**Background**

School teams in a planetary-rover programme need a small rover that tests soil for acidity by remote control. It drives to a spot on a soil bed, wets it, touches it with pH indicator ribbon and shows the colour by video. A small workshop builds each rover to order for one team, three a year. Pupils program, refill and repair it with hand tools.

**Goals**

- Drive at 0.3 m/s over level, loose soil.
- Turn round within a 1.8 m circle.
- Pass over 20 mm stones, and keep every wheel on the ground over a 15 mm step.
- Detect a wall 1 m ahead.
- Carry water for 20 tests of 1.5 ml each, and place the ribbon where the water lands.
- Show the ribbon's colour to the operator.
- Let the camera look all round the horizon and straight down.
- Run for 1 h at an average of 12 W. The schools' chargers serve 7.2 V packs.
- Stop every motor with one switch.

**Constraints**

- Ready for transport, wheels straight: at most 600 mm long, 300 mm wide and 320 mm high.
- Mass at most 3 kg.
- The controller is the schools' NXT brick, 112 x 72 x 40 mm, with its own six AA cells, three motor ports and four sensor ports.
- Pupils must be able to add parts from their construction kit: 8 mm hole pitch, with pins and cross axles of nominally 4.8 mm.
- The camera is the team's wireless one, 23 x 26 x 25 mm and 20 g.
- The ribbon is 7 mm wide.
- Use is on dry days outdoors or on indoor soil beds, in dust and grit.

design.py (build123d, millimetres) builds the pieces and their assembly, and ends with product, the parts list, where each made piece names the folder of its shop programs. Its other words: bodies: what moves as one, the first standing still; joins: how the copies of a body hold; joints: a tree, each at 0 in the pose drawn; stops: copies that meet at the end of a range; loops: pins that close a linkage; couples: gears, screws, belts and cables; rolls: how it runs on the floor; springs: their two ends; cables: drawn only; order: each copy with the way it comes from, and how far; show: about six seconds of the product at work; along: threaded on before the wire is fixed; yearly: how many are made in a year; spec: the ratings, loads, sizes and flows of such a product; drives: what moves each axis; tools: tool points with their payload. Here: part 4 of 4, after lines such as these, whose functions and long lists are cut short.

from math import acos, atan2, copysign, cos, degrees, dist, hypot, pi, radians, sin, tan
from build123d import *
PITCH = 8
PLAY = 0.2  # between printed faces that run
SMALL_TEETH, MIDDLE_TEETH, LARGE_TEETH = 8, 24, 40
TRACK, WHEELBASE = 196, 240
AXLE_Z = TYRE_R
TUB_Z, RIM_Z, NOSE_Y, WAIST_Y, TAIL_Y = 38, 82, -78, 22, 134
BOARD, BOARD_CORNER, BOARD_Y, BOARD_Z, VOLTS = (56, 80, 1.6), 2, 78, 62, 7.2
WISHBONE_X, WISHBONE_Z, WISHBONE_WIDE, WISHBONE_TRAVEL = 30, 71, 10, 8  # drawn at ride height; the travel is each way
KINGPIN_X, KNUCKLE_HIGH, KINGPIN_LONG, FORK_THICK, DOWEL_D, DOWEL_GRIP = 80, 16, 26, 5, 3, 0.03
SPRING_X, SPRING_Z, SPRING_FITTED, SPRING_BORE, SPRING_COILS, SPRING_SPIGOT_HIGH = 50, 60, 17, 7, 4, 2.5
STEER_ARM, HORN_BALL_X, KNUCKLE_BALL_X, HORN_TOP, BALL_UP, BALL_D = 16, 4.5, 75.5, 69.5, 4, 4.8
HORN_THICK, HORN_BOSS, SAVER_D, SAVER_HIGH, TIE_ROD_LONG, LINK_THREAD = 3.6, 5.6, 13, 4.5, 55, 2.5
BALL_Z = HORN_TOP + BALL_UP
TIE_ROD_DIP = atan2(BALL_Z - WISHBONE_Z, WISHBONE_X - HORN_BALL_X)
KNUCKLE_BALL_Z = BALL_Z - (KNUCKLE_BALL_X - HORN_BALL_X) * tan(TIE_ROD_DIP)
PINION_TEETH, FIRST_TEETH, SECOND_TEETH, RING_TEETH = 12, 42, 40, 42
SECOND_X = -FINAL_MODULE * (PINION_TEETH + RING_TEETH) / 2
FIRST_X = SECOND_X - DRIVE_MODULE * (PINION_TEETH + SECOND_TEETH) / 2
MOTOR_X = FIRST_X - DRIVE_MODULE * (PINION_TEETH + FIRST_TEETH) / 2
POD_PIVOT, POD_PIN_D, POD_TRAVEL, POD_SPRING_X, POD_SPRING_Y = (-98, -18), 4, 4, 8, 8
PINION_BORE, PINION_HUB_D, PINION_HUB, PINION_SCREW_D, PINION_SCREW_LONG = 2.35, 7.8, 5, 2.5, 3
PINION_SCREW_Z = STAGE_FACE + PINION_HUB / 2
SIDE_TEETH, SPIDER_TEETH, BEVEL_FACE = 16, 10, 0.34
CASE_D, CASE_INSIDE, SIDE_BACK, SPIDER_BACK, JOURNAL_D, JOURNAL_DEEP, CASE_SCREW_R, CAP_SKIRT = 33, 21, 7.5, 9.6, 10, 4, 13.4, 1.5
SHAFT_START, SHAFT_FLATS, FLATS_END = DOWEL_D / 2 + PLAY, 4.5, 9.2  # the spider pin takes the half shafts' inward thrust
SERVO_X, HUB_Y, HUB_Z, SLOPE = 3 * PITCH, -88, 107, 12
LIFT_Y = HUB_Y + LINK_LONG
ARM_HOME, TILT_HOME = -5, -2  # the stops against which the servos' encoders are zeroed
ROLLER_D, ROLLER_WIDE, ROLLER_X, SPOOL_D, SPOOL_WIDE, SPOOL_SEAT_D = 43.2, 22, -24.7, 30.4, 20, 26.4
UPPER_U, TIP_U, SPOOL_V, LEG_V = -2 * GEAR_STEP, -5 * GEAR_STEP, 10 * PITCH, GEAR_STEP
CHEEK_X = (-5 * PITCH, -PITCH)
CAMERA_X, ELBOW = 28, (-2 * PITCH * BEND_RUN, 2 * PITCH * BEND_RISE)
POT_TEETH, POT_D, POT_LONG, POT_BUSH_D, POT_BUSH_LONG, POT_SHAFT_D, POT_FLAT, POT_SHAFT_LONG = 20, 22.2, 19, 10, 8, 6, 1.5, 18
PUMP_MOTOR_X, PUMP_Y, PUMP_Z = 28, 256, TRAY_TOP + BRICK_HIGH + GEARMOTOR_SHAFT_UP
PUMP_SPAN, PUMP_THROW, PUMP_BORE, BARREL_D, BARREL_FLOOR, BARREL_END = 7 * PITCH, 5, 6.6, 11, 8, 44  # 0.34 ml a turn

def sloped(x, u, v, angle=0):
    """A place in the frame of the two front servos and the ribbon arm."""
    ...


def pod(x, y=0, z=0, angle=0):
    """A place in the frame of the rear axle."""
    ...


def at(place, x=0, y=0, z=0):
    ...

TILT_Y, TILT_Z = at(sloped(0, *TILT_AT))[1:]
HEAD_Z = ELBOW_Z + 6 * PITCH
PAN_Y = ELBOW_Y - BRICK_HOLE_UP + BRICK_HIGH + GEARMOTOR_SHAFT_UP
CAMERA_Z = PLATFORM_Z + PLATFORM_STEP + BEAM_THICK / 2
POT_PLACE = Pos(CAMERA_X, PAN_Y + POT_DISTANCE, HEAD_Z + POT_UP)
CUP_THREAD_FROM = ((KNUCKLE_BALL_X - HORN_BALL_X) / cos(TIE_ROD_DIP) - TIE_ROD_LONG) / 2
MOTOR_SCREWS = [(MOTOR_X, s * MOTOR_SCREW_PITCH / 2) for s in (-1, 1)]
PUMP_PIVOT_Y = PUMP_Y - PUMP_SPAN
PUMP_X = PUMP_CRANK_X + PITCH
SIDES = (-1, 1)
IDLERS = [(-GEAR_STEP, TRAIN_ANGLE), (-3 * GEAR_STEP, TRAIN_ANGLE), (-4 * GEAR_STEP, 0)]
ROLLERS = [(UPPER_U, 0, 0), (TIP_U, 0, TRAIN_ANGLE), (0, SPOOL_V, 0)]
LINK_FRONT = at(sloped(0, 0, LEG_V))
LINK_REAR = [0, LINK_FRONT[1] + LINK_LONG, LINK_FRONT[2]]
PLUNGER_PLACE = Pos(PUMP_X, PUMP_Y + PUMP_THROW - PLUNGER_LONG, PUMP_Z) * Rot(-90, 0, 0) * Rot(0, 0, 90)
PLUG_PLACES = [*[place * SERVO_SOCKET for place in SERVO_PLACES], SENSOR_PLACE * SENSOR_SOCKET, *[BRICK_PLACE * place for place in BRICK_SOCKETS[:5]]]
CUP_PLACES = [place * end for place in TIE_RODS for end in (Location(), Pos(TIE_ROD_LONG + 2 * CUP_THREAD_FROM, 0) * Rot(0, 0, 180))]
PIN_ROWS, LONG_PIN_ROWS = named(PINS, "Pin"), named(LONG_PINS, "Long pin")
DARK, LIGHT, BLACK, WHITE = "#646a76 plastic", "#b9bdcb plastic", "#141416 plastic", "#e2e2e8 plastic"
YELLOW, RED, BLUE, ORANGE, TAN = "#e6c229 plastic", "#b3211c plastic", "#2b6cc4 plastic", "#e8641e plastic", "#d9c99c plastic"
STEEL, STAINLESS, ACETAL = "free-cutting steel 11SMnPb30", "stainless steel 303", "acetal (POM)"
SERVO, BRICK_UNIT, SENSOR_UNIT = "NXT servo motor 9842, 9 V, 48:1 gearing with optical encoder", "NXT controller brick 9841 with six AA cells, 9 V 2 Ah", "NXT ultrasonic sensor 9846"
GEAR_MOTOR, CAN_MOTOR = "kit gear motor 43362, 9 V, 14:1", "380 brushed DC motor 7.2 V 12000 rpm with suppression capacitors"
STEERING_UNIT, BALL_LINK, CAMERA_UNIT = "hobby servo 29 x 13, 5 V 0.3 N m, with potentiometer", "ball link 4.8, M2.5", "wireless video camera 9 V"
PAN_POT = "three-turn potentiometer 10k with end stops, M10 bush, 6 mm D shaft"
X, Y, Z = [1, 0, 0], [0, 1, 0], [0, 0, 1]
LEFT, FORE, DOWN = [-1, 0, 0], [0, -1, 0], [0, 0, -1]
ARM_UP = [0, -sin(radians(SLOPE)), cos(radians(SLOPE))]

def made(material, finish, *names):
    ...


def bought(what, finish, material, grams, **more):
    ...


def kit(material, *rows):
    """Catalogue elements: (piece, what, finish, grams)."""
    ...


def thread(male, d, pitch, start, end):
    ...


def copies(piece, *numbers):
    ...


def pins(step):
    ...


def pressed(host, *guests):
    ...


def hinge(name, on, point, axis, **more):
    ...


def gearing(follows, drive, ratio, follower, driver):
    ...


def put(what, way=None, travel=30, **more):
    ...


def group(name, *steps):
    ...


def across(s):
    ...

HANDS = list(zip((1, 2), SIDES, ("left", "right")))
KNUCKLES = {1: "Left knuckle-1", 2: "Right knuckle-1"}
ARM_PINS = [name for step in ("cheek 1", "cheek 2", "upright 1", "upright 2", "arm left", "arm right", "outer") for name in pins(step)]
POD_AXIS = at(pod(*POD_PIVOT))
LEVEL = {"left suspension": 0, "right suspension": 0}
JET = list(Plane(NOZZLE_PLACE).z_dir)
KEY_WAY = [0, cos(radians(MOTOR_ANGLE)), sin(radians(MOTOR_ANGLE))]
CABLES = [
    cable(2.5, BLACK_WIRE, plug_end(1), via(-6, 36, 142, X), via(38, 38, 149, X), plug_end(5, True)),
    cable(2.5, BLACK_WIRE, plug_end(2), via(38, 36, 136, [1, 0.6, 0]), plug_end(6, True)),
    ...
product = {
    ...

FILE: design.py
    "pieces": {
        **made("ABS", BLACK, "Tub", "Deck", "Battery door", "Wishbone", "Left knuckle", "Right knuckle", "Left axle housing", "Right axle housing", "Tray", "Pot holder"),
        **made("PETG", BLACK, "Bumper"),
        **made("ABS", "#c4c6ca plastic", "Rim"),
        **made("ABS", DARK, "Post", "Mast post", "Sensor holder", "Ribbon cheek", "Spool upright", "Gusset", "Outer beam",
               "Spacer beam", "Lift link", "Lift crank", "Pivot bracket", "Camera cheek", "Pump crank", "Spacer roll", "Brick frame", "Tail rail"),
        **made("resin", "#d3d5dc plastic", "Claw"),
        **made("resin", WHITE, "First gear", "Second gear", "Differential case", "Differential cap", "Tank cap"),
        **made("resin", BLACK, "Tank", "Pot pinion"),
        **made("resin", YELLOW, "Pump barrel"),
        **made("aluminium 6061-T6", "aluminium", "Plunger"),
        **made(STEEL, "blackened steel", "Stub axle", "Half shaft"),
        **made(STAINLESS, "stainless steel", "Gear 8"),
        **made("brass C360", "brass", "Nozzle"),
        "Motor pinion": {"folder": "motor_pinion", "material": "brass C360", "finish": "brass",
                         "threads": [thread(False, PINION_SCREW_D, 0.45, [PINION_HUB_D / 2, 0, PINION_SCREW_Z], [PINION_BORE / 2, 0, PINION_SCREW_Z])]},
        **made("phosphor bronze", "bronze", "Axle bush", "Case bush"),
        **made("spring steel", "steel", "Spring", "Rear spring"),
        **made("FR4", "green", "Drive board"),
        "Tyre": bought("hollow model truck tyre 128 x 64, bead seat 80", "#1c1c1c rubber", "rubber NR", 134),
        "Roller tyre": bought("Technic tyre 43.2 x 22, 44309", "#2e2f31 rubber", "rubber NR", 11.5),
        **kit("ABS", ("Rail", "beam 9, 40490", DARK, 2.3), ("Cross beam", "beam 11, 32525", DARK, 2.8), ("Mast", "beam 15, 32278", DARK, 4), ("Nose beam", "beam 15, 32278, black", "#24262b plastic", 4),
              ("Cross block", "cross block 6536", DARK, 0.4), ("Bridge brick", "brick 1 x 4, 3701", LIGHT, 1.5), ("Roller rim", "wheel 30.4 x 20, 56145", LIGHT, 4.1),
              ("Bush", "bush 3713", LIGHT, 0.14), ("Dark bush", "bush 3713, dark grey", DARK, 0.14), ("Half bush", "half bush 4265c", LIGHT, 0.1), ("Yellow bush", "half bush 4265c, yellow", YELLOW, 0.1)),
        **kit(ACETAL, ("Axle 2", "axle 2, 32062", BLACK, 0.25), ("Red axle 2", "axle 2, 32062, red", RED, 0.25), ("Axle 4", "axle 4, 3705", BLACK, 0.6), ("Red axle 4", "axle 4, 3705, red", RED, 0.6),
              ("Axle 5", "axle 5, 32073", LIGHT, 0.7), ("Axle 6", "axle 6, 3706", BLACK, 0.9), ("Axle 7", "axle 7, 44294", LIGHT, 1.05), ("Axle pin", "axle with stop 24316, cut to two modules", TAN, 0.3)),
        **kit("PA6", ("Gear 12", "double bevel gear, 12 teeth, 32270", LIGHT, 0.7), ("Gear 24", "gear, 24 teeth, 3648", LIGHT, 1.2), ("Gear 40", "gear, 40 teeth, 3649", LIGHT, 3.8)),
        "Stop pin": bought("Technic three-quarter pin 32002", DARK, "PA6", 0.15),
        "Pin": bought("Technic friction pin 2780", BLACK, "PA6", 0.2),
        "Long pin": bought("Technic long friction pin 6558", BLUE, "PA6", 0.3),
        "Red pin": bought("Technic long friction pin, red", RED, "PA6", 0.3),
        "Servo case": bought(SERVO, WHITE, "ABS", 62),
        "Servo core": bought(SERVO, "#7d8088 plastic", "ABS", 12),
        "Servo hub": bought(SERVO, ORANGE, "ABS", 6),
        "Brick": bought(BRICK_UNIT, DARK, "ABS", 215),
        "Brick shell": bought(BRICK_UNIT, WHITE, "ABS", 70),
        "Brick display": bought(BRICK_UNIT, "#7f8c5c plastic", "PC", 4),
        "Brick key": bought(BRICK_UNIT, ORANGE, "ABS", 1),
        "Sensor": bought(SENSOR_UNIT, "#858a98 plastic", "ABS", 20),
        "Sensor shell": bought(SENSOR_UNIT, WHITE, "ABS", 3),
        "Sensor ring": bought(SENSOR_UNIT, ORANGE, "ABS", 0.4),
        "Transducer": bought(SENSOR_UNIT, "#6f6a66 paint", "aluminium 5052-H32", 0.6),
        "Plug": bought("NXT six-way modular plug", "clear", "PC", 1),
        "Gear motor": bought(GEAR_MOTOR, LIGHT, "ABS", 26),
        "Gear motor shaft": bought(GEAR_MOTOR, BLACK, ACETAL, 1.6),
        "Contact strip": bought(GEAR_MOTOR, "#55545c paint", "nickel silver", 0.2),
        "Camera": bought(CAMERA_UNIT, BLACK, "ABS", 18),
        "Camera lens": bought(CAMERA_UNIT, "#b8bcc8 paint", "aluminium 6061-T6", 2),
        "Pale band": bought("elastic band 25 x 3", "#e6e2da rubber", "rubber NR", 0.4),
        "Pink band": bought("elastic band 25 x 3, pink", "#e0628c rubber", "rubber NR", 0.4),
        "Camera battery": bought("9 V block battery 6LR61 0.55 Ah with snap connector", BLACK, "steel DC01", 46),
        "Drive battery": bought("NiMH battery pack 7.2 V 2 Ah, six AA cells, with polyswitch and keyed socket", "#2f7a3c plastic", "PVC", 170),
        "Battery plug": bought("keyed two-way plug 10 A", RED, "PA6", 1),
        "Grommet": bought("split grommet, hole 10, bore 6", "black rubber", "rubber EPDM", 0.3),
        "Drive motor": bought(CAN_MOTOR, "zinc steel", "steel DC01", 72, threads=[thread(False, 2.5, 0.45, [0, y, 0], [0, y, -5]) for _, y in MOTOR_SCREWS]),
        "Motor shaft": bought(CAN_MOTOR, "steel", "steel C45", 0.7),
        "Steering servo": bought(STEERING_UNIT, BLACK, "ABS", 20),
        "Steering output": bought(STEERING_UNIT, "brass", "brass C360", 0.8, threads=[thread(False, 2.5, 0.45, [0, 0, -1.5], [0, 0, -8])]),
        "Steering horn": bought("servo saver horn, spline 4.9 with 21 teeth, gives way at 0.35 N m", BLACK, "PA6-GF30", 2.5),
        "Side gear": bought("differential bevel gear, module 1, 16 teeth, bore 6.35 with two flats", "steel", "sintered steel", 3.4),
        "Spider gear": bought("differential bevel gear, module 1, 10 teeth, bore 3", "steel", "sintered steel", 1.4),
        "Pan pot": bought(PAN_POT, BLACK, "PBT-GF30", 15, threads=[thread(True, POT_BUSH_D, 0.75, [0, 0, POT_BUSH_LONG], [0, 0, 0])]),
        "Pan pot shaft": bought(PAN_POT, "steel", STAINLESS, 5),
        "Drag pad": bought("self-adhesive felt pad 7 x 2", "#3a3a3e paint", "felt", 0.02),
        "Blanking plug": bought("blanking plug, hole 3.2", "black rubber", "rubber EPDM", 0.1),
        "Ball stud": bought(BALL_LINK, "steel", "steel C45", 0.8, threads=[thread(True, LINK_THREAD, -0.45, [0, 0, -BALL_UP], [0, 0, -BALL_UP - 5])]),
        "Ball cup": bought(BALL_LINK, BLACK, "PA6", 0.3, threads=[thread(False, LINK_THREAD, 0.45, [14, 0, 0], [CUP_THREAD_FROM - 1.5, 0, 0])]),
        **{name: bought(f"miniature check valve, opens at 35 mbar, {way}", "brass", "brass C360", 3)
           for name, way in (("Outlet valve", "from 5 mm stem to barb"), ("Inlet valve", "from barb to 5 mm stem"))},
        "Main switch": bought("two-pole rocker switch 10 A, snap-in, cut-out 19.2 x 12.9", BLACK, "PA6", 5),
        "Charge jack": {"bought": "JACK 5.5x2.1"},
        "Jack nut": {"bought": "ISO4035 M8x1"},
        "Pot nut": {"bought": "ISO4035 M10x0.75"},
        "Insert": {"bought": "INSERT M3x6"},
        "Machine screw": {"bought": "ISO7045 M3x8"},
        "Bumper screw": {"bought": "TAPPING 2.9x13"},
        "Shaft clip": {"bought": "DIN6799 4"},
        "Tie rod": {"bought": "ROD M2.5x55"},
        "Screw": {"bought": "TAPPING 2.9x9.5"},
        "Pinion screw": {"bought": "ISO4026 M2.5x3"},
        "Housing screw": {"bought": "TAPPING 2.9x13"},
        "Small screw": {"bought": "TAPPING 2.2x9.5"},
        "Motor screw": {"bought": "ISO7045 M2.5x6"},
        "Horn screw": {"bought": "ISO7045 M2.5x6"},
        "Wheel nut": {"bought": "ISO10511 M4"},
        "Washer": {"bought": "ISO7089 M4"},
        **{name: {"bought": f"ISO2338 {size}"}
           for name, size in (("Wishbone pin", "3x18"), ("Crank pin", "3x18"), ("Kingpin", "3x26"), ("Spider pin", "3x32"), ("Axle pivot pin", "4x40"))},
        "Gear pin": {"bought": "ISO2338 3x40"},
        "Drive pin": {"bought": "ISO2338 2x12"},
        "Cap seal": {"bought": "ORING 13.5x1.5"},
        "Plunger seal": {"bought": "ORING 4x1.5"},
    },
    "bodies": {
        "frame": [],
        **{f"{hand} suspension": [f"Wishbone-{n}", f"Kingpin-{n}"] for n, _, hand in HANDS},
        **{f"{hand} knuckle": [KNUCKLES[n], f"Stub axle-{n}", f"Washer-{n}", f"Wheel nut-{n}", f"Ball stud-{2 * n}"] for n, _, hand in HANDS},
        **{f"front {hand} wheel": [f"Rim-{n}", f"Tyre-{n}"] for n, _, hand in HANDS},
        **{f"{hand} tie rod": [f"Tie rod-{n}", *copies("Ball cup", 2 * n - 1, 2 * n)] for n, _, hand in HANDS},
        "steering": ["Steering output-1", "Steering horn-1", "Horn screw-1", *copies("Ball stud", 1, 3)],
        "rear suspension": ["Left axle housing-1", "Right axle housing-1", "Drive motor-1", "Blanking plug-1", *copies("Housing screw", 1, 2, 3, 4, 5), *copies("Motor screw", 1, 2), *copies("Axle bush", 1, 2), *copies("Case bush", 1, 2), *copies("Gear pin", 1, 2)],
        "drive rotor": ["Motor shaft-1", "Motor pinion-1", "Pinion screw-1"],
        "first gear": ["First gear-1"],
        "second gear": ["Second gear-1"],
        "wheel drive": ["Differential case-1", "Differential cap-1", "Spider pin-1", *copies("Small screw", 3, 4)],
        **{f"spider {n}": [f"Spider gear-{n}"] for n in (1, 2)},
        **{f"rear {hand} wheel": [f"Half shaft-{n}", f"Side gear-{n}", f"Shaft clip-{n}", f"Drive pin-{n}", *[f"{piece}-{n + 2}" for piece in ("Rim", "Tyre", "Washer", "Wheel nut")]] for n, _, hand in HANDS},
        "ribbon arm": [*[f"{piece}-{n}" for piece in ("Ribbon cheek", "Spool upright", "Gusset") for n in (1, 2)], *copies("Cross block", 1, 2, 3), "Outer beam-1", "Spacer beam-1", "Spacer roll-1",
                       "Red axle 2-1", "Red axle 4-1", "Axle 5-1", "Bush-1", "Claw-1", "Drag pad-1", *ARM_PINS],
        "ribbon feed": ["Servo hub-1", "Axle 6-1", "Gear 24-1"],
        "upper roller": ["Axle 6-2", "Gear 24-2", "Roller rim-1", "Roller tyre-1", "Yellow bush-1"],
        "tip roller": ["Axle 7-1", "Gear 24-3", "Roller rim-2", "Roller tyre-2", "Yellow bush-2", "Bush-2"],
        "thumb gear": ["Axle 4-1", "Gear 24-4", "Half bush-1"],
        **{f"idler {n}": [f"Gear 24-{n + 4}", f"Axle pin-{n}"] for n in (1, 2, 3)},
        "spool": ["Axle 5-2", "Roller rim-3", "Yellow bush-3"],
        "lift link": ["Lift link-1", "Axle pin-4"],
        "lift crank": ["Servo hub-3", "Axle 4-2", "Lift crank-1", "Axle pin-5"],
        "tilt pinion": ["Servo hub-2", "Axle 6-3", "Dark bush-1", "Gear 8-1", "Gear 12-1"],
        "camera tilt": ["Axle 6-4", "Gear 40-1", "Stop pin-1", *copies("Yellow bush", 4, 5), *copies("Camera cheek", 1, 2), *copies("Bridge brick", 1, 2), *copies("Axle 2", 1, 4), "Claw-2", "Gear motor-1",
                        *copies("Contact strip", 1, 2), "Pot holder-1", "Pan pot-1", "Pot nut-1", *pins("bridge 1"), *pins("bridge 2")],
        "camera pan": ["Gear motor shaft-1", *copies("Gear 40", 2, 3), *copies("Axle 2", 2, 3), "Camera-1", "Camera lens-1", "Pale band-1", "Pink band-1"],
        "pan pot": ["Pan pot shaft-1", "Pot pinion-1"],
        "pump": ["Gear motor shaft-2", "Pump crank-1", "Crank pin-1"],
        "pump barrel": ["Pump barrel-1", "Outlet valve-1", "Inlet valve-1"],
        "plunger": ["Plunger-1", "Plunger seal-1"],
    },
    # Friction pins grip in their holes and also snap into the counterbores; only the grip is listed
    # The motor, horn and pinion screws are set with thread lock, which is not listed as a join
    "joins": [
        *[[name, copy, "press"] for name, _, _, tied in PIN_ROWS + LONG_PIN_ROWS for copy in tied],
        *pressed("Red pin-1", "Mast-1", "Mast post-1"),
        *pressed("Gear 40-1", "Stop pin-1"),
        *pressed("Tub-1", *copies("Insert", 1, 2)), *pressed("Deck-1", *copies("Insert", 3, 4)),
        *pressed("Left axle housing-1", "Blanking plug-1"),
        ["Drag pad-1", "Spool upright-1", "glue"], ["Pot holder-1", "Gear motor-1", "glue"], ["Pot pinion-1", "Pan pot shaft-1", "glue"],
        ["Nozzle-1", "Tub-1", "glue"], *[[f"{valve} valve-1", "Pump barrel-1", "glue"] for valve in ("Outlet", "Inlet")],
        *pressed("Tub-1", "Axle pivot pin-1", *copies("Wishbone pin", 1, 2)),
        *[[copy, "Tub-1", "snap"] for copy in ("Main switch-1", *copies("Grommet", 1, 2))], ["Grommet-3", "Deck-1", "snap"],
        *pressed("Drive battery-1", "Battery plug-1"),
        *[join for n in (1, 2) for join in (*pressed(f"Wishbone-{n}", f"Kingpin-{n}"), *pressed(KNUCKLES[n], f"Stub axle-{n}"), *pressed(f"Half shaft-{n}", f"Drive pin-{n}"))],
        *[[f"Tyre-{n}", f"Rim-{n}", "press"] for n in (1, 2, 3, 4)],
        *[[f"{bush}-{n}", f"{hand.title()} axle housing-1", "glue"] for n, _, hand in HANDS for bush in ("Axle bush", "Case bush")],
        *pressed("Differential case-1", "Spider pin-1"),
        *[[f"Plug-{n}", host, "snap"] for n, host in enumerate([*copies("Servo core", 1, 2, 3), "Sensor-1", *["Brick-1"] * 5], 1)],
        *pressed("Red axle 2-1", "Cross block-1"),
        *pressed("Red axle 4-1", *copies("Cross block", 2, 3)),
        *pressed("Axle 5-1", "Bush-1", *copies("Gusset", 1, 2)),
        *pressed("Axle 5-2", "Roller rim-3", "Yellow bush-3"),
        *pressed("Axle 6-1", "Servo hub-1", "Gear 24-1"),
        *pressed("Axle 6-2", "Gear 24-2", "Roller rim-1", "Yellow bush-1"),
        *pressed("Axle 7-1", "Gear 24-3", "Roller rim-2", "Yellow bush-2", "Bush-2"),
        *pressed("Axle 4-1", "Gear 24-4", "Half bush-1"),
        *[[f"Axle pin-{n}", host, "press"] for n, host in enumerate([*copies("Gear 24", 5, 6, 7), "Lift link-1", "Lift crank-1", "Tray-1"], 1)],
        *[[f"Roller tyre-{n}", f"Roller rim-{n}", "press"] for n in (1, 2)],
        *pressed("Axle 4-2", "Servo hub-3", "Lift crank-1"),
        *pressed("Axle 6-3", "Servo hub-2", "Dark bush-1", "Gear 8-1", "Gear 12-1"),
        *pressed("Axle 6-4", "Gear 40-1", *copies("Yellow bush", 4, 5), *copies("Camera cheek", 1, 2)),
        *pressed("Axle 2-1", "Camera cheek-2", "Claw-2"),
        *pressed("Axle 2-4", "Gear 40-1"),
        *pressed("Gear motor-1", *copies("Bridge brick", 1, 2)),
        *pressed("Gear motor shaft-1", "Gear 40-2"),
        *[join for n in (2, 3) for join in pressed(f"Axle 2-{n}", *copies("Gear 40", 2, 3))],
        ["Pale band-1", "Camera-1", "tie"], ["Pale band-1", "Gear 40-3", "tie"], ["Pink band-1", "Pale band-1", "tie"],  # stretched over camera and gear, not knotted
        *pressed("Tray-1", "Gear motor-2"),
        *[[copy, "Tray-1", "rests"] for copy in ("Camera battery-1", "Tank-1")],
        *pressed("Cap seal-1", "Tank cap-1", "Tank-1"),
        *pressed("Pump crank-1", "Gear motor shaft-2", "Crank pin-1"),
    ],
    "joints": [
        hinge("steering", "frame", (0, 0, HORN_TOP), Z, range=[-25, 25]),
        # The wheels droop below ride height over a hollow, or when the rover is lifted
        *[joint for _, s, hand in HANDS for joint in (
            hinge(f"{hand} suspension", "frame", (s * WISHBONE_X, 0, WISHBONE_Z), [0, -s, 0], range=[-WISHBONE_TRAVEL, WISHBONE_TRAVEL], lifted=True),
            hinge(f"{hand} knuckle", f"{hand} suspension", (s * KINGPIN_X, 0, AXLE_Z), Z),
            hinge(f"front {hand} wheel", f"{hand} knuckle", (s * TRACK / 2, 0, AXLE_Z), X),
            {"name": f"{hand} tie rod", "type": "ball", "on": "steering", "moves": f"{hand} tie rod", "at": [s * HORN_BALL_X, STEER_ARM, BALL_Z], "axis": [cos(TIE_ROD_DIP), 0, -s * sin(TIE_ROD_DIP)]})],
        hinge("rear suspension", "frame", POD_AXIS, X, range=[-POD_TRAVEL, POD_TRAVEL], lifted=True),
        hinge("wheel drive", "rear suspension", at(pod(0)), X),
        *[hinge(name, "rear suspension", at(pod(x)), X) for name, x in (("second gear", SECOND_X), ("first gear", FIRST_X), ("drive rotor", MOTOR_X))],
        *[hinge(f"rear {hand} wheel", "wheel drive", at(pod(0, 0, s * PITCH)), X) for _, s, hand in HANDS],
        *[hinge(f"spider {n}", "wheel drive", at(pod(s * PITCH)), Y) for n, s, _ in HANDS],
        hinge("ribbon arm", "frame", at(sloped(-SERVO_X, 0, 0)), X, range=[ARM_HOME, 40]),
        hinge("ribbon feed", "ribbon arm", at(sloped(-SERVO_X, 0, 0)), X),
        *[hinge(name, "ribbon arm", at(sloped(CHEEK_X[0], u, v)), X) for name, (u, v, _) in zip(("upper roller", "tip roller"), ROLLERS)],
        hinge("spool", "ribbon arm", at(sloped(CHEEK_X[0], 0, SPOOL_V)), X, holds_by=["Drag pad-1", "Roller rim-3"]),
        *[hinge(f"idler {n}", "ribbon arm", at(sloped(CHEEK_X[0], u, 0)), X) for n, (u, _) in enumerate(IDLERS, 1)],
        hinge("thumb gear", "ribbon arm", at(sloped(CHEEK_X[0], 0, LEG_V)), X),
        hinge("lift link", "ribbon arm", LINK_FRONT, X),
        hinge("lift crank", "frame", (-SERVO_X, LIFT_Y, HUB_Z), X),
        hinge("camera tilt", "frame", (SERVO_X, TILT_Y, TILT_Z), X, range=[TILT_HOME, 90]),
        hinge("tilt pinion", "frame", (SERVO_X, HUB_Y, HUB_Z), X),
        hinge("camera pan", "camera tilt", (CAMERA_X, PAN_Y, HEAD_Z), Z, range=[-180, 180]),
        hinge("pan pot", "camera tilt", at(POT_PLACE), Z),
        hinge("pump", "frame", (PUMP_MOTOR_X, PUMP_Y, PUMP_Z), X),
        hinge("pump barrel", "frame", (PUMP_X, PUMP_PIVOT_Y, PUMP_Z), X),
        {"name": "plunger", "type": "slide", "on": "pump barrel", "moves": "plunger", "at": at(PLUNGER_PLACE), "axis": Y},
    ],
    "loops": [
        *[{"between": [f"{hand} tie rod", f"{hand} knuckle"], "type": "ball", "at": [s * KNUCKLE_BALL_X, STEER_ARM, KNUCKLE_BALL_Z], "axis": Z} for _, s, hand in HANDS],
        {"between": ["lift link", "lift crank"], "at": LINK_REAR, "axis": X},
        {"between": ["plunger", "pump"], "at": [PUMP_X, PUMP_Y + PUMP_THROW, PUMP_Z], "axis": X},
    ],
    "couples": [
        gearing("second gear", "wheel drive", -RING_TEETH / PINION_TEETH, "Second gear-1", "Differential case-1"),
        gearing("first gear", "second gear", -SECOND_TEETH / PINION_TEETH, "First gear-1", "Second gear-1"),
        gearing("drive rotor", "first gear", -FIRST_TEETH / PINION_TEETH, "Motor pinion-1", "First gear-1"),
        gearing("spider 1", "rear left wheel", -SIDE_TEETH / SPIDER_TEETH, "Spider gear-1", "Side gear-1"),
        gearing("spider 2", "rear left wheel", SIDE_TEETH / SPIDER_TEETH, "Spider gear-2", "Side gear-1"),
        gearing("rear right wheel", "spider 2", -SPIDER_TEETH / SIDE_TEETH, "Side gear-2", "Spider gear-2"),
        gearing("tilt pinion", "camera tilt", -LARGE_TEETH / SMALL_TEETH, "Gear 8-1", "Gear 40-1"),
        gearing("pan pot", "camera pan", -LARGE_TEETH / POT_TEETH, "Pot pinion-1", "Gear 40-2"),
        *[gearing(follows, drive, -1, f"Gear 24-{a}", f"Gear 24-{b}") for follows, drive, a, b in (
            ("idler 1", "ribbon feed", 5, 1), ("thumb gear", "ribbon feed", 4, 1), ("upper roller", "idler 1", 2, 5),
            ("idler 2", "upper roller", 6, 2), ("idler 3", "idler 2", 7, 6), ("tip roller", "idler 3", 3, 7))],
    ],
    "stops": [
        *[{"joint": f"{hand} suspension", "at": end, "between": [f"Wishbone-{n}", "Tub-1"]} for n, _, hand in HANDS for end in (-WISHBONE_TRAVEL, WISHBONE_TRAVEL)],
        *[{"joint": "rear suspension", "at": end, "between": ["Left axle housing-1", "Tub-1"]} for end in (-POD_TRAVEL, POD_TRAVEL)],
        {"joint": "ribbon arm", "at": ARM_HOME, "between": ["Lift crank-1", "Deck-1"]},
        {"joint": "camera tilt", "at": TILT_HOME, "between": ["Stop pin-1", "Pivot bracket-2"]},
    ],
    "springs": [
        *[{"copy": f"Spring-{n}", "from": [f"{hand} suspension", [s * SPRING_X, 0, SPRING_Z]], "to": ["frame", [s * SPRING_X, 0, SPRING_Z + SPRING_FITTED]]} for n, s, hand in HANDS],
        *[{"copy": f"Rear spring-{n}", "from": ["rear suspension", [s * POD_SPRING_X, TAIL_Y + SPRING_FITTED, AXLE_Z + POD_SPRING_Y]], "to": ["frame", [s * POD_SPRING_X, TAIL_Y, AXLE_Z + POD_SPRING_Y]]} for n, s, _ in HANDS],
    ],
    "rolls": {"along": FORE, "wheels": [["front left wheel", "Tyre-1"], ["front right wheel", "Tyre-2"], ["wheel drive", "Tyre-3"], ["wheel drive", "Tyre-4"]], "driven_by": "wheel drive"},
    "drives": [
        {"joint": "wheel drive", "by": ["Drive motor-1", "Motor shaft-1"], "rated": 0.3, "peak": 0.9, "speed": 1400},
        {"joint": "steering", "by": ["Steering servo-1", "Steering output-1"], "rated": 0.15, "peak": 0.3, "speed": 300},
        {"joint": "ribbon arm", "by": ["Servo case-3", "Servo hub-3"], "rated": 0.17, "peak": 0.5, "speed": 90},
        {"joint": "ribbon feed", "by": ["Servo case-1", "Servo hub-1"], "rated": 0.17, "peak": 0.5, "speed": 700, "with": "ribbon arm"},
        {"joint": "camera tilt", "by": ["Servo case-2", "Servo hub-2"], "rated": 0.7, "peak": 2, "speed": 120},
        {"joint": "camera pan", "by": ["Gear motor-1", "Gear motor shaft-1"], "rated": 0.022, "peak": 0.044, "speed": 360},
        {"joint": "pump", "by": ["Gear motor-2", "Gear motor shaft-2"], "rated": 0.022, "peak": 0.044, "speed": 720},
    ],
    "tools": [
        {"on": "Ribbon cheek-2", "at": at(sloped(CHEEK_X[1], TIP_U, 0)), "payload_kg": 0.01},
        {"on": "Gear 40-3", "at": [CAMERA_X, PAN_Y, CAMERA_Z], "payload_kg": 0.02},
    ],
    "cables": CABLES,
    "order": [
        put("Tub-1"),
        put(copies("Insert", 1, 2), DOWN),
        put("Nozzle-1", JET),
        *[step for n, s, hand in HANDS for step in (
            group(f"{hand} corner", put(KNUCKLES[n]), put(f"Stub axle-{n}", across(s)), put(f"Wishbone-{n}", across(-s)), put(f"Kingpin-{n}", Z)),
            put(f"Spring-{n}", DOWN), put(f"@{hand} corner", DOWN, 40), put(f"Wishbone pin-{n}", FORE))],
        put(["Steering servo-1", "Steering output-1"], Z, 50),
        put(copies("Small screw", 1, 2), Z, 40),
        put("Steering horn-1", Z), put("Horn screw-1", Z),
        *[step for n, s, hand in HANDS for step in (
            group(f"{hand} link", put(f"Tie rod-{n}"), *[put([f"Ball cup-{k}", f"Ball stud-{k}"], list(-Plane(CUP_PLACES[k - 1]).x_dir)) for k in (2 * n - 1, 2 * n)]),
            put(f"@{hand} link", Z))],
        put("Drive board-1", Z),
        put(copies("Screw", 3, 4, 5, 6), Z),
        put("Grommet-1", Y), put("Grommet-2", X),
        put("Main switch-1", LEFT), put("Charge jack-1", LEFT), put("Jack nut-1", X, 14),
        # the side gear is slid back along the flats while its clip goes on
        *[group(f"{hand} shaft", put(f"Half shaft-{n}"), put(f"Side gear-{n}", across(-s)), put(f"Shaft clip-{n}", [0, 0, s], 15, aside={f"Side gear-{n}": [s * (FLATS_END - SIDE_BACK - 0.1), 0, 0]}))
          for n, s, hand in HANDS],
        group("differential", put("Differential case-1"), put("@left shaft", X, 130), put(copies("Spider gear", 1, 2), X), put("Spider pin-1", Y, 40),
              put("@right shaft", X), put("Differential cap-1", X, 130), put(copies("Small screw", 3, 4), X)),
        group("right housing", put("Right axle housing-1"), put("Case bush-2", LEFT), put("Axle bush-2", X)),
        group("rear axle", put("Left axle housing-1"), put("Axle bush-1", LEFT), put("Case bush-1", X), put(["Drive motor-1", "Motor shaft-1"], LEFT), put(copies("Motor screw", 1, 2), X), put("Motor pinion-1", X),
              put("Pinion screw-1", KEY_WAY), put("Blanking plug-1", KEY_WAY),
              put(copies("Gear pin", 1, 2), X), put("First gear-1", X, 45), put("Second gear-1", X, 45), put("@differential", X, 150), put("@right housing", X, 130),
              put(copies("Housing screw", 1, 2, 3, 4, 5), X), put(copies("Drive pin", 1, 2), Z)),
        put(copies("Rear spring", 1, 2), Y),
        put("@rear axle", Y),
        put("Axle pivot pin-1", X, 50),
        put("Deck-1", Z), put([*copies("Insert", 3, 4), "Grommet-3"], Z),
        put(copies("Small screw", *range(5, 13)), DOWN, 55),
        group("battery", put("Drive battery-1"), put("Battery plug-1", FORE)), put("@battery", DOWN),
        put("Battery door-1", DOWN),
        put(copies("Machine screw", 1, 2), DOWN),
        put(pins("nose beam"), FORE), put("Nose beam-1", FORE),
        put("Bumper-1", FORE),
        put([*copies("Screw", 1, 2), *copies("Bumper screw", 1, 2)], FORE),
        *[put([f"Servo case-{n}", f"Servo core-{n}", f"Servo hub-{n}"], ARM_UP, 50) for n in (1, 2)],
        put(["Servo case-3", "Servo core-3", "Servo hub-3"], Z, 50),
        *[put(pins(step), path=[[s * (2 * PITCH + 0.1), 0, 0], [0, 45, 0], [0, 0, 60]]) for step, s in (("servo 3", 1), ("servo 2 left", -1), ("servo 1 right", 1))],
        put(pins("servo 1 left"), LEFT), put(pins("servo 2 right"), X),
        *[step for n, s, _ in HANDS for step in (
            put(pins(f"rail {n}"), across(s)), put(f"Rail-{n}", across(s)), put(pins(f"post {n}"), across(s)), put(f"Post-{n}", across(s)))],
        put(pins("cross beam"), FORE), put("Cross beam-1", FORE),
        put(pins("mast post"), LEFT), put("Mast post-1", LEFT), put([*pins("mast"), "Red pin-1"], LEFT), put("Mast-1", LEFT),
        group("sensor head", put(["Sensor-1", "Sensor shell-1", *copies("Sensor ring", 1, 2), *copies("Transducer", 1, 2)]), put(pins("sensor"), LEFT), put("Sensor holder-1", LEFT)),
        put(pins("holder"), LEFT), put("@sensor head", LEFT, 60), put("Sensor holder-2", X),
        group("camera head", put(["Gear motor-1", "Gear motor shaft-1", *copies("Contact strip", 1, 2)]), put(copies("Bridge brick", 1, 2), FORE), put(pins("bridge 1"), LEFT), put(pins("bridge 2"), X),
              put("Gear 40-2", Z), put(copies("Axle 2", 2, 3), Z), put("Gear 40-3", Z), put(["Camera-1", "Camera lens-1"], Z), put("Pale band-1", in_place="tied"), put("Pink band-1", in_place="tied"),
              group("pan pot", put("Pot holder-1"), put(["Pan pot-1", "Pan pot shaft-1"], DOWN), put("Pot nut-1", Z)), put("@pan pot", Y), put("Pot pinion-1", Z, 12)),
        group("tilt gear", put("Gear 40-1"), put("Stop pin-1", LEFT)),
        group("left cheek", put("Camera cheek-1"), put("Axle 6-4", X), put("Pivot bracket-1", X, 50), put("Yellow bush-4", X, 40), put("Yellow bush-5", X, 40)),
        put(pins("bracket"), X), put("@left cheek", path=[[-PITCH - 1, 0, 0], [0, -50, 20]]), put("Pivot bracket-2", X), put("@tilt gear", X),
        put("@camera head", X), put("Camera cheek-2", X), put(copies("Axle 2", 1, 4), X),
        put("Dark bush-1", DOWN, 4), put("Axle 6-3", X, 55), put("Gear 8-1", X), put("Gear 12-1", X), put("Claw-2", X),
        *[group(name, put(f"Roller rim-{n}"), *[put(f"Roller tyre-{n}", X)] * (n < 3), put(axle, X, 50), put(f"Yellow bush-{n}", X))
          for n, name, axle in ((1, "upper roller", "Axle 6-2"), (2, "tip roller", "Axle 7-1"), (3, "spool", "Axle 5-2"))],
        group("ribbon arm", put("Ribbon cheek-1"), put(copies("Axle pin", 1, 2, 3), X), put(pins("cheek 1"), X), put("Gusset-1", X), put(pins("upright 1"), LEFT), put("Spool upright-1", LEFT),
              put("Drag pad-1", X), put("Axle 5-1", X, 45), put("Bush-1", X), put("Gusset-2", X), put("@upper roller", X, 50), put("@tip roller", X, 50), put("@spool", X, 50),
              put([*pins("cheek 2"), *pins("upright 2")], X), put("Ribbon cheek-2", X),
              group("right upright", put("Spool upright-2"), put("Axle pin-4", LEFT)), put("@right upright", X),
              put("Bush-2", X), put(pins("arm right"), X), put(copies("Cross block", 2, 3), X), put("Red axle 4-1", ARM_UP, 40), put("Claw-1", X), put("Lift link-1", X),
              *[put(f"Gear 24-{n}", LEFT) for n in (5, 2, 6, 7, 3)],
              put(pins("arm left"), LEFT), put(["Cross block-1", "Spacer beam-1"], LEFT), put("Red axle 2-1", ARM_UP), put("Axle 4-1", LEFT), put("Gear 24-4", LEFT),
              group("outer beam", put("Outer beam-1"), put(pins("outer"), X), put("Spacer roll-1", X)), put("@outer beam", LEFT), put("Half bush-1", LEFT)),
        put("Lift crank-1", path=[[0, -12, 0], [0, 0, 40]]), put("Axle 4-2", LEFT, 40),
        put("@ribbon arm", FORE, 170),
        put("Axle 6-1", LEFT, 55), put("Gear 24-1", LEFT), put("Axle pin-5", X, 17),
        put(pins("tail 1"), LEFT), put("Tail rail-1", LEFT),
        put(pins("tail 2"), LEFT, 10), put("Tail rail-2", path=[[-PITCH - 1, 0, 0], [0, 0, 60]]),
        put([*pins("tray 1"), *pins("tray 2")], LEFT, 10), put("Tray-1", path=[[-PITCH - PLAY, 0, 0], [0, 70, 0]]),
        put(pins("brick"), Z), put(["Brick-1", "Brick shell-1", "Brick display-1", "Brick key-1"], Z, 90),
        put(pins("frame"), Z), put("Brick frame-1", Z), put(copies("Machine screw", 3, 4), Z),
        *[put(f"Plug-{n}", [b - a for a, b in zip(at(place), at(place, z=1))], 14) for n, place in enumerate(PLUG_PLACES, 1)],
        put(["Gear motor-2", "Gear motor shaft-2", *copies("Contact strip", 3, 4)], Z),
        group("crank", put("Pump crank-1"), put("Crank pin-1", X)), put("@crank", X),
        group("pump", put("Plunger-1"), put("Plunger seal-1", FORE), put("Pump barrel-1", FORE), put("Outlet valve-1", Z), put("Inlet valve-1", DOWN)),
        put("@pump", X), put("Axle pin-6", X),
        put("Tank-1", Z),
        group("cap", put("Tank cap-1"), put("Cap seal-1", DOWN, 50)), put("@cap", Z, 50),
        put("Camera battery-1", Z),
        *[step for n, s in enumerate(SIDES * 2, 1) for step in (
            group(f"wheel {n}", put(f"Rim-{n}"), put(f"Tyre-{n}", across(s), 70)), put(f"@wheel {n}", across(s), 70), put(f"Washer-{n}", across(s)), put(f"Wheel nut-{n}", across(s)))],
    ],
    "show": [
        {"move": {"wheel drive": 180, "steering": 20, **LEVEL}, "seconds": 1.2},
        {"move": {"steering": 0, "camera pan": 150, **LEVEL}, "seconds": 0.8},
        {"move": {"camera pan": 0, "pump": 720}, "seconds": 1},
        {"move": {"ribbon arm": 33}, "seconds": 1},
        {"move": {"ribbon feed": -360, "spool": round(360 * ROLLER_D / SPOOL_SEAT_D), "camera tilt": 75}, "seconds": 1.5},
        {"move": {"ribbon arm": 0, "camera tilt": 0}, "seconds": 1.2},
    ],
    "spec": {"grams": 2500, "volts": VOLTS, "watts": 12, "run_hours": 1},
}
